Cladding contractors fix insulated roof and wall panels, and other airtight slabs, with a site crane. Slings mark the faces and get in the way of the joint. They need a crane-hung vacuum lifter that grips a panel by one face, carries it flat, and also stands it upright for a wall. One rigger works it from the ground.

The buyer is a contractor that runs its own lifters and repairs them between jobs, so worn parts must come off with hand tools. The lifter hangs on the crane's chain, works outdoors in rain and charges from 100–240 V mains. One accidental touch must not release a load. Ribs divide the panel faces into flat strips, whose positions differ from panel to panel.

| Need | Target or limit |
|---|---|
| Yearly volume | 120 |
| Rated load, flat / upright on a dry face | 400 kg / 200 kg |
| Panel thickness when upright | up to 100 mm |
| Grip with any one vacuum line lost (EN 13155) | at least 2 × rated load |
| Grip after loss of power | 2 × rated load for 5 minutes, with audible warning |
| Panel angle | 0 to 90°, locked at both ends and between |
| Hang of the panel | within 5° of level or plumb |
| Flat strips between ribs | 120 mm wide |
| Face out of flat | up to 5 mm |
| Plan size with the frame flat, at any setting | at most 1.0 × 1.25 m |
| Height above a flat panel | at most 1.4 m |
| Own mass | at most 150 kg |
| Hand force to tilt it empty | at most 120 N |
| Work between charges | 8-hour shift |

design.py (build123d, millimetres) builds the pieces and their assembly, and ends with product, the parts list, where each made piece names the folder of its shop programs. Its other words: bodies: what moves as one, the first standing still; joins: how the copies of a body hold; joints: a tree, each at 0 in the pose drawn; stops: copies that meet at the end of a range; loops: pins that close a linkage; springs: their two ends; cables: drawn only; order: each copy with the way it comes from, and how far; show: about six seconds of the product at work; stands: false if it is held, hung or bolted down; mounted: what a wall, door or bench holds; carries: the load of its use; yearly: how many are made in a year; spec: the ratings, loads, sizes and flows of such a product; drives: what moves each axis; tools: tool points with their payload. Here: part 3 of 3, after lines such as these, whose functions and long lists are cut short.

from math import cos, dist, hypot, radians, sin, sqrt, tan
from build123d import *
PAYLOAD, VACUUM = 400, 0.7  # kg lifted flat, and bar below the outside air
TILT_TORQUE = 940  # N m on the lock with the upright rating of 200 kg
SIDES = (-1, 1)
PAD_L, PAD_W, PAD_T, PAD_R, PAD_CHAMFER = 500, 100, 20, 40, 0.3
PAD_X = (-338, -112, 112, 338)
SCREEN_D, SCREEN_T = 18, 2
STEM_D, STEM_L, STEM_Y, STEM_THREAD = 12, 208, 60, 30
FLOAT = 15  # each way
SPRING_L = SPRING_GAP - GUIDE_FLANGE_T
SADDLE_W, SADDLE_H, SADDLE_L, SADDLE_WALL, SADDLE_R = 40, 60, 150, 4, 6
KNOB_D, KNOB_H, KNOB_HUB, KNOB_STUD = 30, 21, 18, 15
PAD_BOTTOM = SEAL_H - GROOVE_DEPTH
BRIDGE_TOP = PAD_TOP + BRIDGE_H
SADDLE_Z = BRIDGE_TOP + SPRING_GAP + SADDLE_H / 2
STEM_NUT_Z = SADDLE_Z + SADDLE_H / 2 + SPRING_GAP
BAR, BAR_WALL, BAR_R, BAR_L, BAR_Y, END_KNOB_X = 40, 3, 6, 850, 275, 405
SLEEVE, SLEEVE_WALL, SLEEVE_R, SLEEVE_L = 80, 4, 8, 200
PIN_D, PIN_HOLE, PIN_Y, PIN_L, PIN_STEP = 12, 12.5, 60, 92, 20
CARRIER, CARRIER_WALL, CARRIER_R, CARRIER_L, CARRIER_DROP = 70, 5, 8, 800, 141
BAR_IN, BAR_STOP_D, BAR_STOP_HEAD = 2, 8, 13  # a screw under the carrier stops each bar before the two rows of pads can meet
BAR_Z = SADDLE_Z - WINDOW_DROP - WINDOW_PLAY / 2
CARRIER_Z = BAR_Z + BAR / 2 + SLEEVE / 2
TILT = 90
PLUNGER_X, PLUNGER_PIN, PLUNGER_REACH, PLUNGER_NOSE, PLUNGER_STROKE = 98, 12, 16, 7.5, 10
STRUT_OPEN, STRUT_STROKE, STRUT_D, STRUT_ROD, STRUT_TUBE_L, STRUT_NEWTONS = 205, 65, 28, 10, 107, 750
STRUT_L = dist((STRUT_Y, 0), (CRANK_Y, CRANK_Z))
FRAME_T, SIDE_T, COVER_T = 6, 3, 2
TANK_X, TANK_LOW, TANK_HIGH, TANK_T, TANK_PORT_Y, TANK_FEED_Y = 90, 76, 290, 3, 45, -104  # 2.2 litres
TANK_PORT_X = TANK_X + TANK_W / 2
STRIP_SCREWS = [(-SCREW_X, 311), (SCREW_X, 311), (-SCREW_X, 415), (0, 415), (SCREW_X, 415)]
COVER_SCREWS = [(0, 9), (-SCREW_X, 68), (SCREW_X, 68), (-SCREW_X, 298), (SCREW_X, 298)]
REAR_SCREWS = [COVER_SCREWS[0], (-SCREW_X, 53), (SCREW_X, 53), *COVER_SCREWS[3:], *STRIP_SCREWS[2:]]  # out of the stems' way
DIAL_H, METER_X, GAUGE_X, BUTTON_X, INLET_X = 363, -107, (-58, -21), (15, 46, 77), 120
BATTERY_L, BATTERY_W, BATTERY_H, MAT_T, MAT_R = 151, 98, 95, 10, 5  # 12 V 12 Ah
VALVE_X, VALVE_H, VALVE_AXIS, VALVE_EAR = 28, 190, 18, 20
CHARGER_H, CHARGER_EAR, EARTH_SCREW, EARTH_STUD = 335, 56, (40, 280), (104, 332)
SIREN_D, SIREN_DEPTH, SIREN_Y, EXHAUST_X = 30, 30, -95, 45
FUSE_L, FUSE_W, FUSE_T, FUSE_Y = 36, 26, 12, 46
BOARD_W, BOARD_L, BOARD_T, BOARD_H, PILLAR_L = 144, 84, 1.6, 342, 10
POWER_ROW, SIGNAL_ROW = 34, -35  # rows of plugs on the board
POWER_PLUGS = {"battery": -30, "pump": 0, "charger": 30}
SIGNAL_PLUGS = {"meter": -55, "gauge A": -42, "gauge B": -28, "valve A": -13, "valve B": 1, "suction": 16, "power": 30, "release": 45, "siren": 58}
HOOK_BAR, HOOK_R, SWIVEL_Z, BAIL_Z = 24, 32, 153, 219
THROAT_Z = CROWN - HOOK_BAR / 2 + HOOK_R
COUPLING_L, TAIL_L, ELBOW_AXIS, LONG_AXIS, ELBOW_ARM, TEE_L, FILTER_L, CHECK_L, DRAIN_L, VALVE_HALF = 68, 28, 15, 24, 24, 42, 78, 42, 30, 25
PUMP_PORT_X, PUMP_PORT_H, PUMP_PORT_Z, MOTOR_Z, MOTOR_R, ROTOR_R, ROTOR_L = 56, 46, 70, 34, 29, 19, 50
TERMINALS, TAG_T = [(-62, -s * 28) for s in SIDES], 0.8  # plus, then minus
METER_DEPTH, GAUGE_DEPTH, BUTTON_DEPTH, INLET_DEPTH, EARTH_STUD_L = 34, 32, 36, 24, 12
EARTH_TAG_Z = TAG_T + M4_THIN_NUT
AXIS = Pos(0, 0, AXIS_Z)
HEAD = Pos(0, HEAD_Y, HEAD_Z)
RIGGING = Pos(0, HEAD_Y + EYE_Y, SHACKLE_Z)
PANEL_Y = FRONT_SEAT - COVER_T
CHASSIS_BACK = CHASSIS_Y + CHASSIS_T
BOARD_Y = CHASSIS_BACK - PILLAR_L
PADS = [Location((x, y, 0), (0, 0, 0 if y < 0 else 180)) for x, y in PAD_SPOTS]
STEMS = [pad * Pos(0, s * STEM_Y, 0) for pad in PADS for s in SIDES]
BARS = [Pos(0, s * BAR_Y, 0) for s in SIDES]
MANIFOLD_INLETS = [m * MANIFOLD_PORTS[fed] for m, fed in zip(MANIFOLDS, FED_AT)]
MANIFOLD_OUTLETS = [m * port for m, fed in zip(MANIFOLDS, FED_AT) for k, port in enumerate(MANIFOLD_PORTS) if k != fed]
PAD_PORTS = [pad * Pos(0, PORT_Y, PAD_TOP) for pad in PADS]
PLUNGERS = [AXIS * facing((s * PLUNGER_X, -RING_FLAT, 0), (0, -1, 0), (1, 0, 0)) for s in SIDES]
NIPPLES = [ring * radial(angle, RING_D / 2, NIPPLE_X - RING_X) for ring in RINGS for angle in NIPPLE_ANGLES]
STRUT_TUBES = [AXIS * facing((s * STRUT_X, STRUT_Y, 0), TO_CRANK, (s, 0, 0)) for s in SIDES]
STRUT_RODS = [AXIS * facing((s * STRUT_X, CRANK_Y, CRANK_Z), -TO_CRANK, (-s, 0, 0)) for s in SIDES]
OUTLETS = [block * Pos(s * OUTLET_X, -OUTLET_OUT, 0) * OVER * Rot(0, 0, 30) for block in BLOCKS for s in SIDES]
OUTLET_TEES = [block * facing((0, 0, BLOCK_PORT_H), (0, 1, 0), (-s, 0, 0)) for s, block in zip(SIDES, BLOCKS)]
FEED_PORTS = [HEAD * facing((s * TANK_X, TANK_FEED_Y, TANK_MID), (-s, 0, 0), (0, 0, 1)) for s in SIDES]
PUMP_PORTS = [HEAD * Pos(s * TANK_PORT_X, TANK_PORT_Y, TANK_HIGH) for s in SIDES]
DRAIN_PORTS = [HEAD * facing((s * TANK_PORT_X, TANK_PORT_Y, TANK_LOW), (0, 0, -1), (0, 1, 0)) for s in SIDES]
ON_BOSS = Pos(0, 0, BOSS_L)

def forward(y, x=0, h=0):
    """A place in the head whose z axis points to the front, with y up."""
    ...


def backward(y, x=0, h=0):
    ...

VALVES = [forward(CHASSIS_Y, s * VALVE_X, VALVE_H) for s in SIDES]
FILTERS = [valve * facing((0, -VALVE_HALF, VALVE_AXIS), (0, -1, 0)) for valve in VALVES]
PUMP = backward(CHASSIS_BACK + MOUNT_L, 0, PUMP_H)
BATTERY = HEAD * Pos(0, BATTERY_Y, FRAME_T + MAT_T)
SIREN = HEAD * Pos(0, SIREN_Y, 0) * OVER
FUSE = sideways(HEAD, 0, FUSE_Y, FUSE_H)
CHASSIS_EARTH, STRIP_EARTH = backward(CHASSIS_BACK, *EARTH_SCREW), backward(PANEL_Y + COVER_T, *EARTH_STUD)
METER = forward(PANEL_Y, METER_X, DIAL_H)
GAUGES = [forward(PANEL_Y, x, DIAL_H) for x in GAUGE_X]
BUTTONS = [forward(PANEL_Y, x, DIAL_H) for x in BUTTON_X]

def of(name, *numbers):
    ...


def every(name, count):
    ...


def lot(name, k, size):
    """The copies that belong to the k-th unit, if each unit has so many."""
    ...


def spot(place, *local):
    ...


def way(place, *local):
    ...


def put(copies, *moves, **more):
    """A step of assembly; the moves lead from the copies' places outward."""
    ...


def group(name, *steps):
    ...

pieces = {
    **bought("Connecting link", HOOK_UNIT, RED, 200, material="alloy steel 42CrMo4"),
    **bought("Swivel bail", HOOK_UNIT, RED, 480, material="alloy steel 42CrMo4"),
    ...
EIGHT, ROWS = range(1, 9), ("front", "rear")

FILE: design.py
HEAD_PARTS = {"Floor plate": 1, "Roof plate": 1, "Side plate": 2, "Front frame": 1, "Rear frame": 1, "Tank shell": 2, "Tank boss": 6, "Chassis tab": 4,
              "Hanger socket": 2, "Lifting lug": 1, "Rib": 2, "Handle": 2, "Outlet block": 2, "Block screw": 4, "Outlet tee": 2, "Outlet coupling": 4,
              "Outlet clip": 4, "Tank elbow": 2, "Check valve": 2, "Drain tap": 2, "Chassis": 1, "Chassis screw": 4, "Solenoid valve": 2, "Valve screw": 4,
              "Vacuum filter": 2, "Pump mount": 4, "Vacuum pump": 1, "Pump nut": 4, "Charger": 1, "Charger screw": 2, "Earth ring terminal": 2, "Earth stud": 1, "Earth nut": 1,
              "Earth base nut": 1, "Front gasket": 1, "Rear gasket": 1, "Inlet nut": 2, "Edge guard": 1, "Main fuse": 1, "Siren": 1, "Siren nut": 1,
              "Earth screw": 1, "Board pillar": 4, "Relay board": 1, "Board screw": 4, "Battery mat": 1, "Battery": 1, "Battery clamp": 1,
              "Clamp screw": 2, "Control strip": 1, "Battery meter": 1, "Meter nut": 1, "Vacuum switch": 2, "Switch display": 2,
              "Power button": 1, "Suction button": 1, "Release button": 1, "Button nut": 3, "Charging inlet": 1, "Inlet screw": 2, "Front cover": 1,
              "Rear cover": 1, "Bottom cover": 1, "Front screw": len(STRIP_SCREWS + COVER_SCREWS), "Rear screw": len(REAR_SCREWS), "Bottom screw": 4,
              "Hanger": 2, "Hanger spacer": 4, "Hanger sleeve": 4, "Strut arm": 2, "Arm boss": 2, "Strut sleeve": 2, "Strut screw": 2,
              "Hanger bolt": 4, "Hanger washer": 4, "Hanger nut": 4, "Bearing ring": 2, "Bearing bush": 2, "Plunger boss": 2, "Stop boss": 2, "Stop screw": 2,
              "Grease nipple": 4, "Plunger body": 2}
BEAM_PARTS = {"Main beam": 1, "Journal": 2, "Carrier tube": 1, "Cradle cheek": 2, "Cradle end": 2, "Seat plate": 1, "Clamp plate": 1,
              "Clamp stud": 4, "Clamp washer": 4, "Clamp nut": 4, "Bar stop": 2, "Crank pad": 2, "Crank": 2, "Crank screw": 4}
BAR_PARTS = {"Bar sleeve": 1, "Crossbar": 1, "End nut": 2, "End knob": 2}
MANIFOLD_PARTS = {"Manifold": 1, "Hose tail": 1, "Manifold coupling": 2, "Tail clip": 1, "Manifold clip": 2}
SADDLE_PARTS = {"Saddle": 1, "Saddle nut": 1, "Clamp knob": 1, "Guide bush": 4, "Stop tube": 2, "Upper spring": 2, "Lower spring": 2}
PAD_PARTS = {"Pad plate": 1, "Pad seal": 1, "Pad face": 2, "Port screen": 1, "Pad coupling": 1, "Bridge": 1, "Bridge washer": 4, "Bridge screw": 4,
             "Pad clip": 1, "Stem": 2, "Stem nut": 2, "Spring nut": 2, "Jam nut": 2}


def unit(parts, k=1):
    return [copy for name, size in parts.items() for copy in lot(name, k, size)]


bodies = {
    "crane": ["Connecting link-1", "Swivel bail-1"],
    "hook": ["Hook-1", "Hook latch-1"],
    "shackle": ["Shackle bow-1", "Shackle bolt-1", "Shackle nut-1"],
    "head": unit(HEAD_PARTS),
    "rotor": ["Pump rotor-1"],
    **{f"plunger {k}": [f"Plunger pin-{k}", f"Plunger grip-{k}"] for k in (1, 2)},
    "beam": unit(BEAM_PARTS) + of("Strut sleeve", 3, 4) + of("Strut screw", 3, 4),
    **{f"{part} {k}": [f"Strut {part}-{k}"] for k in (1, 2) for part in ("tube", "rod")},
    **{f"{row} bar": unit(BAR_PARTS, k) for k, row in enumerate(ROWS, 1)},
    **{f"manifold {k}": unit(MANIFOLD_PARTS, k) for k in range(1, 5)},
    **{f"pin {k}": [f"Detent pin-{k}"] for k in range(1, 5)},
    **{f"saddle {k}": unit(SADDLE_PARTS, k) for k in EIGHT},
    **{f"pad {k}": unit(PAD_PARTS, k) for k in EIGHT},
}

# MIG fillet welds throughout, and those round the tanks are soap-tested; their beads are left out
welds = [
    *[(plate, other) for plate in ("Floor plate-1", "Roof plate-1", "Front frame-1", "Rear frame-1") for other in every("Side plate", 2)],
    *[(frame, other) for frame in ("Front frame-1", "Rear frame-1")
      for other in ["Floor plate-1", "Roof plate-1", *every("Tank shell", 2), *every("Handle", 2)]],
    *[(f"Tank shell-{k}", other) for k in (1, 2) for other in [f"Side plate-{k}", *of("Tank boss", k, k + 2, k + 4), *of("Chassis tab", k, k + 2)]],
    *[("Floor plate-1", socket) for socket in every("Hanger socket", 2)],
    *[(plate, rib) for plate in ("Roof plate-1", "Lifting lug-1", "Front frame-1") for rib in every("Rib", 2)],
    ("Roof plate-1", "Lifting lug-1"), ("Rear frame-1", "Lifting lug-1"),
    *[(f"Hanger-{k}", other) for k in (1, 2) for other in [f"Bearing ring-{k}", *lot("Hanger spacer", k, 2)]],
    *[(f"Bearing ring-{k}", f"{name}-{k}") for k in (1, 2) for name in ("Plunger boss", "Stop boss", "Strut arm")],
    *[(f"Strut arm-{k}", f"Arm boss-{k}") for k in (1, 2)],
    *[("Main beam-1", other) for other in every("Journal", 2) + every("Crank pad", 2)],
    *[(plate, other) for plate in ("Carrier tube-1", "Seat plate-1") for other in every("Cradle cheek", 2) + every("Cradle end", 2)],
    *[(cheek, end) for cheek in every("Cradle cheek", 2) for end in every("Cradle end", 2)],
    *[(f"Bar sleeve-{k}", f"Crossbar-{k}") for k in (1, 2)],
]
joins = [
    *[[a, b, "weld"] for a, b in welds],
    # Pillars and nuts are self-clinching: the wall flows into their knurl and undercut, which are left out, as are the pillars' heads
    *[[pillar, "Chassis-1", "press"] for pillar in every("Board pillar", 4)],
    *[[f"Saddle nut-{k}", f"Saddle-{k}", "press"] for k in EIGHT],
    *[[copy, f"Crossbar-{k}", "press"] for k in (1, 2) for copy in lot("End nut", k, 2)],
    *[[f"Vacuum switch-{k}", "Control strip-1", "snap"] for k in (1, 2)],
    *[[f"Switch display-{k}", f"Vacuum switch-{k}", "glue"] for k in (1, 2)],  # the window comes sealed into the bought switch
    ["Earth stud-1", "Control strip-1", "weld"],  # stud weld
    ["Edge guard-1", "Chassis-1", "clamp"],
    *[[f"{clip}-{n}", f"{fitting}-{n}", "clamp"] for clip, fitting, count in (("Outlet clip", "Outlet coupling", 4), ("Tail clip", "Hose tail", 4),
      ("Manifold clip", "Manifold coupling", 8), ("Pad clip", "Pad coupling", 8)) for n in range(1, count + 1)],
    *[[f"{side} gasket-1", f"{side} frame-1", "glue"] for side in ("Front", "Rear")],  # self-adhesive
    ["Battery mat-1", "Floor plate-1", "glue"],
    ["Main fuse-1", "Battery clamp-1", "glue"],
    *[[copy, f"Saddle-{k}", "press"] for k in EIGHT for copy in lot("Guide bush", k, 4)],
    *[[copy, f"Pad plate-{k}", "glue"] for k in EIGHT for copy in [f"Pad seal-{k}", *lot("Pad face", k, 2), f"Port screen-{k}"]],
]

# A saddle slides until its pad meets the next pad, or it meets the end knob or the sleeve's rounded corner.
TO_PAD = PAD_X[3] - PAD_X[2] - PAD_W
TO_KNOB = END_KNOB_X - KNOB_HUB / 2 - SADDLE_W / 2 - PAD_X[3]
CORNER_STEP = (CARRIER_Z - SLEEVE / 2 + SLEEVE_R) - (SADDLE_Z + SADDLE_H / 2 - SADDLE_R)
TO_SLEEVE = round(PAD_X[2] - (SADDLE_W / 2 - SADDLE_R) - (SLEEVE / 2 - SLEEVE_R) - sqrt((SLEEVE_R + SADDLE_R) ** 2 - CORNER_STEP ** 2), 1)
SLIDE_RANGES = [[-TO_KNOB, TO_PAD], [-TO_PAD, TO_SLEEVE], [-TO_SLEEVE, TO_PAD], [-TO_PAD, TO_KNOB]] * 2
BAR_OUT = CARRIER_L / 2 - BAR_Y + SLEEVE_L / 2
UNLOCKED = {"plunger 1": PLUNGER_STROKE, "plunger 2": PLUNGER_STROKE}


def joint(name, kind, on, moves, at, axis, **more):
    return {"name": name, "type": kind, "on": on, "moves": moves, "at": at, "axis": axis, **more}

# Buttons, valves, taps, couplings and the inlet's cap move as sold, and have no joints here
joints = [
    joint("swivel", "hinge", "crane", "hook", spot(RIGGING, 0, 0, SWIVEL_Z + 13), [0, 0, 1]),
    joint("sway", "hinge", "hook", "shackle", spot(RIGGING, 0, 0, THROAT_Z - HOOK_R), [0, 1, 0], slack=True),
    joint("swing", "hinge", "shackle", "head", spot(RIGGING), [1, 0, 0], slack=True),
    joint("pump", "hinge", "head", "rotor", spot(PUMP, 0, 0, MOTOR_Z), [1, 0, 0]),
    # Half a turn of the lever draws the pin back up a cam and into a notch; only the stroke is given
    *[joint(f"plunger {k}", "slide", "head", f"plunger {k}", spot(place, 0, 0, 12), [0, -1, 0], range=[0, PLUNGER_STROKE],
            holds_by=[f"Plunger body-{k}", f"Plunger pin-{k}"]) for k, place in enumerate(PLUNGERS, 1)],
    # The gas springs leave the empty frame to one hand. A panel is raised and laid down by the crane, with its foot on the ground, which also
    # unloads the plungers; let go in the air, it sinks against the springs' oil. Both plungers lock at every 30 degrees; one is named
    joint("tilt", "hinge", "head", "beam", spot(AXIS), [1, 0, 0], range=[0, TILT], after=UNLOCKED, holds_by=["Plunger pin-2", "Journal-2"]),
    *[joint(f"strut swing {k}", "hinge", "head", f"tube {k}", spot(eye), [1, 0, 0]) for k, eye in enumerate(STRUT_TUBES, 1)],
    *[joint(f"strut {k}", "slide", f"tube {k}", f"rod {k}", spot(eye, 0, 0, STRUT_TUBE_L), way(eye, 0, 0, 1),
            range=[round(STRUT_OPEN - STRUT_L - stroke, 1) for stroke in (STRUT_STROKE, 0)]) for k, eye in enumerate(STRUT_TUBES, 1)],
    *[joint(f"pin {2 * k + j + 1}", "slide", "beam", f"pin {2 * k + j + 1}", spot(bar, 0, s * PIN_Y, CARRIER_Z), [0, 0, 1], range=[0, PIN_L], comes_out=True)
      for k, bar in enumerate(BARS) for j, s in enumerate(SIDES)],
    # Two pins hold each bar, at one of three places 20 mm apart; one pin is named
    *[joint(f"{row} bar", "slide", "beam", f"{row} bar", spot(bar, 0, 0, CARRIER_Z), [0, s, 0], range=[-BAR_IN, BAR_OUT], comes_out=True,
            after={f"pin {2 * k - 1}": PIN_L, f"pin {2 * k}": PIN_L}, holds_by=[f"Detent pin-{2 * k}", f"Bar sleeve-{k}"])
      for k, row, bar, s in zip((1, 2), ROWS, BARS, SIDES)],
    # A manifold hangs in its three hoses, and nothing joins it to the bar
    *[joint(f"manifold {k}", "ball", f"{ROWS[k > 2]} bar", f"manifold {k}", spot(port, 0, 0, TAIL_L), way(port, 0, 0, 1), slack=True)
      for k, port in enumerate(MANIFOLD_INLETS, 1)],
    # The clamp knob is slackened first, and with the end knob out the saddles slide off; the knobs' turns are left out
    *[joint(f"slide {k}", "slide", f"{ROWS[k > 4]} bar", f"saddle {k}", spot(pad, 0, 0, BAR_Z), [1, 0, 0], range=reach,
            holds_by=[f"Clamp knob-{k}", f"Crossbar-{1 + (k > 4)}"]) for k, pad, reach in zip(EIGHT, PADS, SLIDE_RANGES)],
    *[joint(f"float {k}", "slide", f"saddle {k}", f"pad {k}", spot(pad, 0, STEM_Y, SADDLE_Z), [0, 0, 1], range=[-FLOAT, FLOAT]) for k, pad in zip(EIGHT, PADS)],
]
loops = [{"between": [f"rod {k}", "beam"], "at": spot(eye), "axis": [1, 0, 0]} for k, eye in enumerate(STRUT_RODS, 1)]
# The stops of tilt and float are doubled, by the other ring or stem; one of each pair is named
stops = [
    *[{"joint": "tilt", "at": angle, "between": ["Journal-2", "Stop screw-2"]} for angle in (0, TILT)],
    *[{"joint": f"{row} bar", "at": -BAR_IN, "between": [f"Bar sleeve-{k}", f"Bar stop-{k}"]} for k, row in enumerate(ROWS, 1)],
    *[{"joint": f"float {k}", "at": -FLOAT, "between": [f"Spring nut-{2 * k}", f"Stop tube-{2 * k}"]} for k in EIGHT],
    *[{"joint": f"float {k}", "at": FLOAT, "between": [f"Stem-{2 * k}", f"Guide bush-{4 * k}"]} for k in EIGHT],
]
springs = [
    *[{"copy": f"Upper spring-{n}", "from": [f"saddle {(n + 1) // 2}", spot(stem, 0, 0, STEM_NUT_Z - SPRING_L)],
       "to": [f"pad {(n + 1) // 2}", spot(stem, 0, 0, STEM_NUT_Z)]} for n, stem in enumerate(STEMS, 1)],
    *[{"copy": f"Lower spring-{n}", "from": [f"pad {(n + 1) // 2}", spot(stem, 0, 0, BRIDGE_TOP)],
       "to": [f"saddle {(n + 1) // 2}", spot(stem, 0, 0, BRIDGE_TOP + SPRING_L)]} for n, stem in enumerate(STEMS, 1)],
]


def mouth(body, place, *local, out=(0, 0, 1)):
    """The end of a hose or wire, and the way in which it leaves its fitting."""
    return body, spot(place, *local), way(place, *out)


def run(d, finish, start, points, end):
    """A hose or wire from one mouth through (body, point) pairs to another."""
    line = [start[1], *(p for _, p in points), end[1]]
    through = [list(start)]
    for (body, p), before, after in zip(points, line, line[2:]):
        heading = Vector(Vector(p) - Vector(before)).normalized() / dist(p, before) + Vector(Vector(after) - Vector(p)).normalized() / dist(p, after)
        through.append([body, p, [round(v, 3) for v in heading.normalized()]])
    return {"d": d, "finish": finish, "through": through + [[end[0], end[1], [-v for v in end[2]]]]}


def via(body, *points, frame=Location()):
    return [(body, spot(frame, *p)) for p in points]


def inside(*points):
    return via("head", *points, frame=HEAD)


HOSE, BRANCH, TUBING = 13, 12, 8
CLEAR, BLUE, SHEATH = "#d5d3e6 plastic", "#2a6fd0 plastic", "dark grey rubber"


def outlet(k):
    return mouth("head", OUTLETS[k - 1], 0, 0, COUPLING_L)


def inlet(k):
    return mouth(f"manifold {k}", MANIFOLD_INLETS[k - 1], 0, 0, TAIL_L)


def branch(k, *points):
    """The hose of the k-th pad."""
    manifold = f"manifold {(k + 1) // 2}"
    return run(BRANCH, CLEAR, mouth(manifold, MANIFOLD_OUTLETS[k - 1], 0, 0, COUPLING_L), via(manifold, *points[:-2]) + via(f"pad {k}", *points[-2:]),
               mouth(f"pad {k}", PAD_PORTS[k - 1], 0, 0, COUPLING_L))


def plug(name, pin=0):
    x, row = (POWER_PLUGS[name], POWER_ROW) if name in POWER_PLUGS else (SIGNAL_PLUGS[name], SIGNAL_ROW)
    return mouth("head", forward(BOARD_Y - BOARD_T, x + pin * 2.54, BOARD_H + row), 0, 0, 2)


def over_chassis(name, pin):
    """From a plug of the upper row over the chassis's top edge to the back."""
    x = POWER_PLUGS[name] + pin * 2.54
    return inside((x, -66, 377), (x, -79, 391), (x, -65, 404), (x, -30, 404))


def to_panel(name, place, depth, x):
    """From a plug of the lower row through a hanging loop, which lets the strip come out with its wires on."""
    start = SIGNAL_PLUGS[name]
    points = inside((start, -64, 300), (start, -71, 284), (start + (x - start) / 8, -86, 278), (start + (x - start) / 3, -97, 292),
                    (start + (x - start) * 0.8, -86, 326), (x, -82, 350))
    return run(3.5, SHEATH, plug(name), points, mouth("head", place, 0, 6 if "gauge" in name else 0, -depth, out=(0, 0, -1)))


def from_inlet(colour, pin, end, *points):
    return run(2.5, colour, mouth("head", forward(PANEL_Y, INLET_X + pin * 7, DIAL_H), 0, -2 if pin else 3, -INLET_DEPTH, out=(0, 0, -1)), inside(*points), end)


def tag(place):
    return mouth("head", place, -3.2, 3.2, 1.3, out=(-0.7, 0.5, 0.4))


EARTH = "#8fb81e rubber"

# Vacuum. Circuit A (left block) serves the front left and rear right pads, circuit B the other diagonal.
# Each runs pad, manifold, outlet block, tee, filter, valve, tank, check valve, pump head, muffler; its vacuum switch reads the pads' side, at the tee.
# A valve stays where its last pulse put it: one coil joins pads and tank, the other shuts the tank and vents the pads.
# Pipe threads are set with anaerobic sealant, and each circuit is leak-tested.
# Rails:
#   100-240 V mains, 0.5 A, only while charging: inlet, two wires to the fused charger; an earth wire each to the chassis and the strip.
#   12 V battery, 12 Ah: main fuse 15 A beside the plus terminal, two 1.5 mm2 wires to J1. The charger's 3 A come in at J3.
#     Pump, 5 A (15 A starting): its own fuse F1 10 A, relay K1, two 1.5 mm2 wires from J2.
#   12 V switched, from J1 through fuse F2 3 A and the power button on J10:
#     meter on J4; vacuum switches on J5 and J6 (an open first output starts the pump; the second outputs hold K2 and K3 while the vacuum is good);
#     valves on J7 and J8, 0.4 A a coil, from the suction button on J9 through K5; the vent coils return through the release button on J11.
#   Alarm, 0.1 A, from the switched rail or the 9 V cell on the board, through the latching relay K4 while the pads grip:
#     green lamp on J9 only if K2 and K3 both hold; else red lamp on J11 and siren on J12, as also on a broken lead, a low battery or no power.
#   Suction is the left button. Release takes both outer buttons, held for two seconds. Switching off changes neither state.
# The two hoses to the rear bar sag under the carrier, by the length that the upright frame takes up
# The hoses hang free between their fittings; the bodies named on the way only say what they follow
# The wires' plugs, insulated push-on terminals and ties are left out
cables = [
    run(HOSE, CLEAR, outlet(1), via("head", (-133, -174, 412), (-172, -172, 366)) + via("front bar", (-250, -166, 318), (-312, -164, 294), (-346, -128, 268),
        (-316, -92, 242), (-268, -112, 218), (-244, -164, 186)), inlet(1)),
    run(HOSE, CLEAR, outlet(2), via("head", (-102, -174, 400), (-116, -170, 335)) + via("beam", (-138, -152, 262), (-160, -108, 185), (-162, -70, 115), (-122, -30, 62),
        (-45, -2, 54), (34, 30, 78), (74, 76, 134)) + via("rear bar", (92, 132, 168), (140, 166, 206), (196, 180, 220), (223, 177, 182)), inlet(4)),
    run(HOSE, CLEAR, outlet(3), via("head", (106, -174, 408), (130, -170, 362)) + via("front bar", (186, -148, 292)) + via("manifold 2", (258, -125, 186), (282, -135, 115),
        (275, -185, 60), (245, -225, 28), (203, -228, 22), (168, -198, 44), (142, -172, 88), (128, -178, 136), (150, -185, 170)), inlet(2)),
    run(HOSE, CLEAR, outlet(4), via("head", (124, -170, 400), (116, -152, 335)) + via("beam", (98, -110, 240), (102, -62, 165), (134, -8, 102), (114, 52, 58),
        (36, 76, 55), (-22, 88, 92), (-50, 110, 156)) + via("rear bar", (-92, 162, 204), (-152, 184, 222), (-198, 180, 186)), inlet(3)),
    branch(1, (-330, -180, 48), (-374, -182, 60), (-394, -176, 104), (-376, -150, 143), (-345, -125, 132)),
    branch(2, (-78, -178, 128), (-56, -176, 88), (-90, -166, 54), (-160, -155, 48), (-215, -152, 24), (-258, -142, 42), (-256, -126, 92), (-215, -120, 135), (-160, -120, 150), (-121, -120, 130)),
    branch(3, (226, -58, 168), (190, -44, 160), (150, -62, 153), (119, -102, 138)),
    branch(4, (372, -174, 174), (396, -138, 172), (382, -104, 164), (345, -109, 139)),
    branch(5, (-345, 175, 85), (-388, 172, 102), (-392, 148, 142), (-354, 124, 143)),
    branch(6, (-80, 175, 88), (-52, 168, 116), (-62, 142, 152), (-100, 123, 142)),
    branch(7, (90, 175, 85), (58, 170, 112), (64, 144, 150), (100, 123, 142)),
    branch(8, (358, 175, 85), (393, 170, 108), (391, 146, 146), (353, 124, 143)),
    *[run(TUBING, BLUE, mouth("head", PUMP_PORTS[k] * ON_BOSS, 0, 0, CHECK_L), inside((s * 87, TANK_PORT_Y, 378), (s * PUMP_PORT_X, TANK_PORT_Y, 340)),
          mouth("head", PUMP, -s * PUMP_PORT_X, PUMP_PORT_H, PUMP_PORT_Z, out=(0, 1, 0))) for k, s in enumerate(SIDES)],
    *[run(TUBING, BLUE, mouth("head", FEED_PORTS[k] * ON_BOSS, ELBOW_ARM, 0, ELBOW_AXIS, out=(1, 0, 0)), inside((s * 63, -104, 233), (s * 45.5, -81, 262)),
          mouth("head", VALVES[k], 0, VALVE_HALF + 18, VALVE_AXIS, out=(0, 1, 0))) for k, s in enumerate(SIDES)],
    *[run(TUBING, BLUE, mouth("head", FILTERS[k], 0, 0, FILTER_L), inside((s * 30, -68, 58), (s * 48, -99, 45)),
          mouth("head", OUTLET_TEES[k], ELBOW_ARM, 0, LONG_AXIS, out=(1, 0, 0))) for k, s in enumerate(SIDES)],
    *[run(4, BLUE, mouth("head", OUTLET_TEES[k], 0, 0, TEE_L),
          inside((s * 102, -72, 44), (s * 80, -62, 56), (s * 71, -60, 110), (s * 68, -60, 230), (s * 52, -62, 280), (x + s * 12, -76, 316), (x, -84, 346)),
          mouth("head", GAUGES[k], 0, -6, -GAUGE_DEPTH, out=(0, 0, -1))) for k, s, x in zip((0, 1), SIDES, GAUGE_X)],
    *[run(TUBING, CLEAR, mouth("head", port * ON_BOSS, 0, 0, DRAIN_L), [], mouth("head", HEAD, s * TANK_PORT_X, TANK_PORT_Y, FRAME_T / 2)) for port, s in zip(DRAIN_PORTS, SIDES)],
    *[run(3, colour, plug("battery", pin), over_chassis("battery", pin) + inside((x, 40, 385), (x, 58, 300), *down), end)
      for colour, pin, x, down, end in (
          ("red rubber", -1, -14, [(20, 63, 175), (38, 52, 136)], mouth("head", FUSE, 0, 0, FUSE_L / 2)),
          ("black rubber", 1, 12, [(0, 48, 180), (-12, 26, 142), (-46, -10, 137)], mouth("head", BATTERY, *TERMINALS[1], BATTERY_H + 6)))],
    run(3, "red rubber", mouth("head", FUSE, 0, 0, -FUSE_L / 2, out=(0, 0, -1)), inside((-40, 45, 127), (-56, 42, 134)), mouth("head", BATTERY, *TERMINALS[0], BATTERY_H + 6)),
    *[run(3, colour, plug("pump", pin), over_chassis("pump", pin) + inside((pin * 5, 6, 380), (pin * 6, 10, 300)),
          mouth("head", PUMP, -pin * 6, MOTOR_R, MOTOR_Z, out=(0, 1, 0))) for colour, pin in zip(("red rubber", "black rubber"), SIDES)],
    *[run(2.5, colour, plug("charger", pin), over_chassis("charger", pin)[:3] + inside((30 + pin * 2.54, -36, 404), (30 + pin * 2.54, -19, 388)),
          mouth("head", backward(CHASSIS_BACK, 30 + pin * 2.54, CHARGER_H), 0, 30, 17, out=(0, 1, 0))) for colour, pin in zip(("red rubber", "black rubber"), SIDES)],
    *[from_inlet(colour, pin, mouth("head", backward(CHASSIS_BACK, 49, CHARGER_H), 0, 24 + pin * 3, 17, out=(-1, 0, 0)), (INLET_X + pin * 7, -88, 352),
                 (INLET_X + pin * 7, -66, 312), (INLET_X + pin * 7 - 4, -34, 312), (100 + pin * 3, -20, 350 + pin * 3)) for colour, pin in zip(("brown rubber", "blue rubber"), SIDES)],
    from_inlet(EARTH, 0, tag(CHASSIS_EARTH), (INLET_X, -84, 380), (INLET_X, -40, 384), (INLET_X, 6, 350), (100, 4, 312), (62, -24, 294)),
    from_inlet(EARTH, 0, tag(STRIP_EARTH * Pos(0, 0, EARTH_TAG_Z)), (INLET_X + 1, -98, 360), (INLET_X + 8, -98, 342), (INLET_X + 1, -120, 340)),
    to_panel("meter", METER, METER_DEPTH, METER_X),
    *[to_panel(name, gauge, GAUGE_DEPTH - 8, x + 8) for name, gauge, x in zip(("gauge A", "gauge B"), GAUGES, GAUGE_X)],
    *[to_panel(name, place, BUTTON_DEPTH, x) for name, place, x in zip(("suction", "power", "release"), BUTTONS, BUTTON_X)],
    run(3.5, SHEATH, plug("siren"), inside((58, -70, 303), (48, -104, 268), (14, -122, 230), (0, -112, 150), (0, -96, 70)), mouth("head", SIREN, 0, 0, -SIREN_DEPTH, out=(0, 0, -1))),
    *[run(3.5, SHEATH, plug(name), inside((SIGNAL_PLUGS[name], -68, 302), (s * 12, -84, 272), (s * 26, -100, 240)), mouth("head", valve, 0, 20, 60, out=(0, 1, 0)))
      for name, valve, s in zip(("valve A", "valve B"), VALVES, SIDES)],
]

IN_FRONT, BEHIND, ABOVE, BELOW = (0, -300, 0), (0, 300, 0), (0, 0, 300), (0, 0, -300)


def beside(s, travel=300):
    return s * travel, 0, 0


def head_steps():
    yield put("Floor plate-1")
    yield put(every("Side plate", 2), ABOVE)
    for k, s in zip((1, 2), SIDES):
        yield group(f"tank {k}", put(f"Tank shell-{k}"), put(f"Tank boss-{k}", beside(-s, 30)), put(f"Tank boss-{k + 2}", (0, 0, 30)),
                    put(f"Tank boss-{k + 4}", (0, 0, -30)), put(of("Chassis tab", k, k + 2), beside(-s, 40)))
        yield put(f"@tank {k}", (0, 0, 400))
    yield put("Roof plate-1", ABOVE)
    yield put("Front frame-1", IN_FRONT)
    yield put("Rear frame-1", BEHIND)
    yield put(every("Hanger socket", 2), BELOW)
    yield put("Lifting lug-1", ABOVE)
    yield put(every("Rib", 2), ABOVE)
    yield put(every("Handle", 2), IN_FRONT)
    # The welded head is now tested, tapped and coated.
    yield put("Siren-1", BELOW)
    yield put("Siren nut-1", (0, 0, 30), IN_FRONT)
    yield put(every("Outlet block", 2), IN_FRONT)
    yield put(every("Block screw", 4), BEHIND)
    yield put(every("Outlet tee", 2), BEHIND)
    yield put(every("Outlet coupling", 4), BELOW)
    yield put(every("Outlet clip", 4), BELOW)
    for k, s in zip((1, 2), SIDES):
        yield put(f"Tank elbow-{k}", beside(-s, 30), IN_FRONT)
    yield put(every("Check valve", 2), (0, 0, 40), BEHIND)
    yield put(every("Drain tap", 2), (0, 0, -16), BEHIND)
    yield put("Battery mat-1", (0, 0, 15), BEHIND)
    yield group("valves", put("Solenoid valve-1"), put("Vacuum filter-1", BELOW))
    yield group("second valve", put("Solenoid valve-2"), put("Vacuum filter-2", BELOW))
    yield group("chassis", put("Chassis-1"), put(every("Board pillar", 4), BEHIND), put("@valves", IN_FRONT), put("@second valve", IN_FRONT),
                put(every("Valve screw", 4), IN_FRONT), put(every("Pump mount", 4), BEHIND), put(["Vacuum pump-1", "Pump rotor-1"], BEHIND), put(every("Pump nut", 4), BEHIND),
                put("Charger-1", BEHIND), put(every("Charger screw", 2), BEHIND), put("Earth ring terminal-1", BEHIND), put("Earth screw-1", BEHIND),
                put("Edge guard-1", ABOVE), put("Relay board-1", IN_FRONT), put(every("Board screw", 4), IN_FRONT))
    yield put("@chassis", BEHIND)
    yield put(every("Chassis screw", 4), BEHIND)
    yield put("Battery-1", BEHIND)
    yield put("Battery clamp-1", (0, 0, 8), BEHIND)
    yield put(every("Clamp screw", 2), BEHIND)
    yield put("Main fuse-1", (0, 0, 8), BEHIND)
    yield put("Front gasket-1", IN_FRONT)
    yield put("Rear gasket-1", BEHIND)
    yield group("strip", put("Control strip-1"), put("Earth stud-1", BEHIND), put("Earth base nut-1", BEHIND),
                put(["Battery meter-1", "Power button-1", "Suction button-1", "Release button-1", "Charging inlet-1"], IN_FRONT),
                *[put([f"Vacuum switch-{k}", f"Switch display-{k}"], IN_FRONT) for k in (1, 2)],
                put(["Meter nut-1", *every("Button nut", 3)], BEHIND), put(every("Inlet screw", 2), IN_FRONT), put(every("Inlet nut", 2), BEHIND),
                put("Earth ring terminal-2", BEHIND), put("Earth nut-1", BEHIND))
    yield put("@strip", IN_FRONT)
    yield put("Front cover-1", IN_FRONT)
    yield put("Rear cover-1", BEHIND)
    yield put("Bottom cover-1", BELOW)
    yield put(every("Front screw", HEAD_PARTS["Front screw"]) + of("Bottom screw", 1, 2), IN_FRONT)
    yield put(every("Rear screw", HEAD_PARTS["Rear screw"]) + of("Bottom screw", 3, 4), BEHIND)


def beam_steps():
    # Each weldment is finished and plated before a bush, a ring or a stud goes on.
    for k, s in zip((1, 2), SIDES):
        yield group(f"ring {k}", put(f"Bearing ring-{k}"), put(f"Hanger-{k}", ABOVE), put(lot("Hanger spacer", k, 2), beside(s)),
                    put(f"Plunger boss-{k}", IN_FRONT), put(f"Stop boss-{k}", BEHIND), put(f"Strut arm-{k}", BEHIND), put(f"Arm boss-{k}", beside(s)),
                    put(f"Bearing bush-{k}", beside(-s)), *[put(copy, way(place, 0, 0, 30)) for copy, place in zip(lot("Grease nipple", k, 2), NIPPLES[2 * k - 2:])])
    yield group("tilt", put("Main beam-1"), *[put(f"Journal-{k}", beside(s, 400)) for k, s in zip((1, 2), SIDES)], put(every("Crank pad", 2), BEHIND),
                *[put(f"@ring {k}", beside(s, 400)) for k, s in zip((1, 2), SIDES)], put(every("Stop screw", 2), BEHIND),
                *[put([f"Plunger body-{k}", f"Plunger pin-{k}", f"Plunger grip-{k}"], IN_FRONT) for k in (1, 2)])
    yield group("carrier", put("Carrier tube-1"), put(every("Cradle cheek", 2), ABOVE), put(every("Cradle end", 2), ABOVE), put("Seat plate-1", ABOVE),
                put(every("Clamp stud", 4), ABOVE), put(every("Bar stop", 2), BELOW))
    yield group("frame", put("@tilt"), put("@carrier", BELOW), put("Clamp plate-1", ABOVE), put(every("Clamp washer", 4), ABOVE), put(every("Clamp nut", 4), ABOVE))
    yield put("@frame", BELOW)
    for k, s in zip((1, 2), SIDES):
        yield put(lot("Hanger sleeve", k, 2), beside(-s, 60))
        yield put(lot("Hanger bolt", k, 2), beside(s))
    # The bolts' play clocks the rings: the nuts are tightened with both plungers bearing in their slots.
    for name in ("Hanger washer", "Hanger nut"):
        for k, s in zip((1, 2), SIDES):
            yield put(lot(name, k, 2), beside(-s, 30), (0, 0, -20))
    # The gas springs go in with the frame tilted upright, where they are all but open
    for k, s in zip((1, 2), SIDES):
        yield group(f"strut {k}", put([f"Strut tube-{k}", f"Strut rod-{k}", *of("Strut sleeve", k, k + 2)]), put(f"Crank-{k}", beside(s, 40)),
                    put(f"Strut screw-{k + 2}", beside(-s, 60)))
        yield put(f"@strut {k}", (0, 0, 35), BEHIND)
        yield put(lot("Crank screw", k, 2), BEHIND)
        yield put(f"Strut screw-{k}", beside(s))


def pad_steps(k):
    yield group(f"plate {k}", put(f"Pad plate-{k}"), put([f"Pad seal-{k}", *lot("Pad face", k, 2), f"Port screen-{k}"], BELOW), put(f"Pad coupling-{k}", ABOVE),
                put(f"Pad clip-{k}", ABOVE))
    yield group(f"guides {k}", put(f"Saddle-{k}"), put(f"Saddle nut-{k}", (0, 0, -12), beside(1, 40)),
                put(of("Guide bush", 4 * k - 3, 4 * k - 1), ABOVE), put(of("Guide bush", 4 * k - 2, 4 * k), BELOW))
    yield group(f"pad unit {k}", put(f"Bridge-{k}"), put(lot("Stem", k, 2), ABOVE), put(lot("Stem nut", k, 2), BELOW), put(f"@plate {k}", BELOW),
                *[put(lot(name, k, size), ABOVE) for name, size in (("Bridge washer", 4), ("Bridge screw", 4), ("Lower spring", 2))],
                put(f"@guides {k}", ABOVE), *[put(lot(name, k, 2), ABOVE) for name in ("Stop tube", "Upper spring", "Spring nut", "Jam nut")])


def bar_steps(k, s):
    first = 4 * (k - 1)
    for n in range(first + 1, first + 5):
        yield from pad_steps(n)
    yield group(f"bar {k}", put(f"Crossbar-{k}"), put(f"Bar sleeve-{k}", ABOVE),
                *[put(copy, (0, 0, -5), beside(side, 40)) for copy, side in zip(lot("End nut", k, 2), SIDES)],
                *[put(f"@pad unit {first + n}", beside(side, 400)) for n, side in ((2, -1), (1, -1), (3, 1), (4, 1))],
                put(lot("Clamp knob", k, 4) + lot("End knob", k, 2), ABOVE))
    yield put(f"@bar {k}", (0, s * 600, 0))
    yield put(lot("Detent pin", k, 2), ABOVE)


def manifold_steps(k):
    ports = [MANIFOLD_INLETS[k - 1], *MANIFOLD_OUTLETS[2 * k - 2:2 * k]]
    fittings = zip([f"Hose tail-{k}", *lot("Manifold coupling", k, 2), f"Tail clip-{k}", *lot("Manifold clip", k, 2)], ports * 2)
    yield group(f"splitter {k}", put(f"Manifold-{k}"), *[put(copy, way(port, 0, 0, 40)) for copy, port in fittings])
    yield put(f"@splitter {k}", beside(-1 if k % 2 else 1, 400))


order = [
    *head_steps(), *beam_steps(), *bar_steps(1, -1), *bar_steps(2, 1), *[step for k in range(1, 5) for step in manifold_steps(k)],
    group("rigging", put(["Connecting link-1", "Swivel bail-1", "Hook-1", "Hook latch-1"]),
          put("Shackle bow-1", (0, 0, 26), (0, -14, 14), (0, -120, 0), turn={"at": spot(RIGGING, 0, 0, THROAT_Z), "axis": [1, 0, 0], "angle": -90})),
    put("@rigging", (0, 0, 100)),
    put("Shackle bolt-1", beside(1, 90), (0, 0, 100)),
    put("Shackle nut-1", beside(-1, 25), (0, 0, 100)),
]


def air(start, end, bore):
    return {"of": "air", "bar": VACUUM, "in": start, "out": end, "bore": bore}


# One passage of each kind; "bar" is here the depth of the vacuum, not a pressure
flows = [
    air(spot(PAD_PORTS[0], 0, 0, SCREEN_T + 2 - PAD_T), spot(PAD_PORTS[0], 0, 0, COUPLING_L - 3), 6),
    *[air(spot(port, 0, 0, COUPLING_L - 3), spot(MANIFOLD_INLETS[3], 0, 0, TAIL_L - 3), 6) for port in MANIFOLD_OUTLETS[6:]],
    *[air(spot(port, 0, 0, COUPLING_L - 3), spot(OUTLET_TEES[0], ELBOW_ARM - 3, 0, LONG_AXIS), 5) for port in OUTLETS[:2]],
    air(spot(FEED_PORTS[0] * ON_BOSS, ELBOW_ARM - 3, 0, ELBOW_AXIS), spot(PUMP_PORTS[0] * ON_BOSS, 0, 0, CHECK_L - 3), 5),
]

product = {
    "name": "Crane-hung vacuum panel lifter",
    "yearly": 120,
    "pieces": pieces, "bodies": bodies, "joins": joins, "joints": joints, "loops": loops, "stops": stops, "springs": springs, "cables": cables, "order": order,
    "stands": False, "mounted": ["Connecting link-1"],  # it hangs in the crane's chain, and is parked on its pads
    # The pump is the only motor: the crane, the operator and the load move every other axis.
    "drives": [{"joint": "pump", "by": ["Vacuum pump-1", "Pump rotor-1"], "rated": 0.13, "peak": 0.4, "speed": 18000}],
    "tools": [{"on": f"Pad plate-{k}", "at": spot(pad, 0, 0, PAD_BOTTOM), "payload_kg": PAYLOAD / len(PADS)} for k, pad in zip(EIGHT, PADS)],
    "carries": [{"on": every("Pad plate", 8), "newtons": round(PAYLOAD * 9.81)}],
    "show": [
        {"move": {f"pin {k}": PIN_L for k in range(1, 5)}, "seconds": 0.3},
        {"move": {f"{row} bar": 2 * PIN_STEP for row in ROWS}, "seconds": 0.5},
        {"move": {**{f"{row} bar": 0 for row in ROWS}, **{f"slide {k}": shift for k, shift in zip(EIGHT, (-30, -70, 70, 30) * 2)}}, "seconds": 0.8},
        {"move": {f"pin {k}": 0 for k in range(1, 5)}, "seconds": 0.3},
        {"move": {f"float {k}": FLOAT - 1 for k in EIGHT}, "seconds": 0.6},
        {"move": {"pump": 1440}, "light": True, "seconds": 0.5, "steady": True},
        {"move": {f"float {k}": 1 - FLOAT for k in EIGHT}, "seconds": 0.6},
        {"move": UNLOCKED, "seconds": 0.3},
        {"move": {"tilt": TILT}, "seconds": 1.6},
        {"move": {"plunger 1": 0, "plunger 2": 0}, "seconds": 0.3},
        {"move": {"swivel": 120}, "seconds": 1.2},
    ],
    "spec": {"grams": 115000,
             "size": [BAR_L, 2 * BAR_Y + PAD_L, None], "volts": 12, "watts": 72, "use": "outdoor", "flows": flows,
             "loads": [{"joint": "tilt", "newton_metres": TILT_TORQUE}]},
}
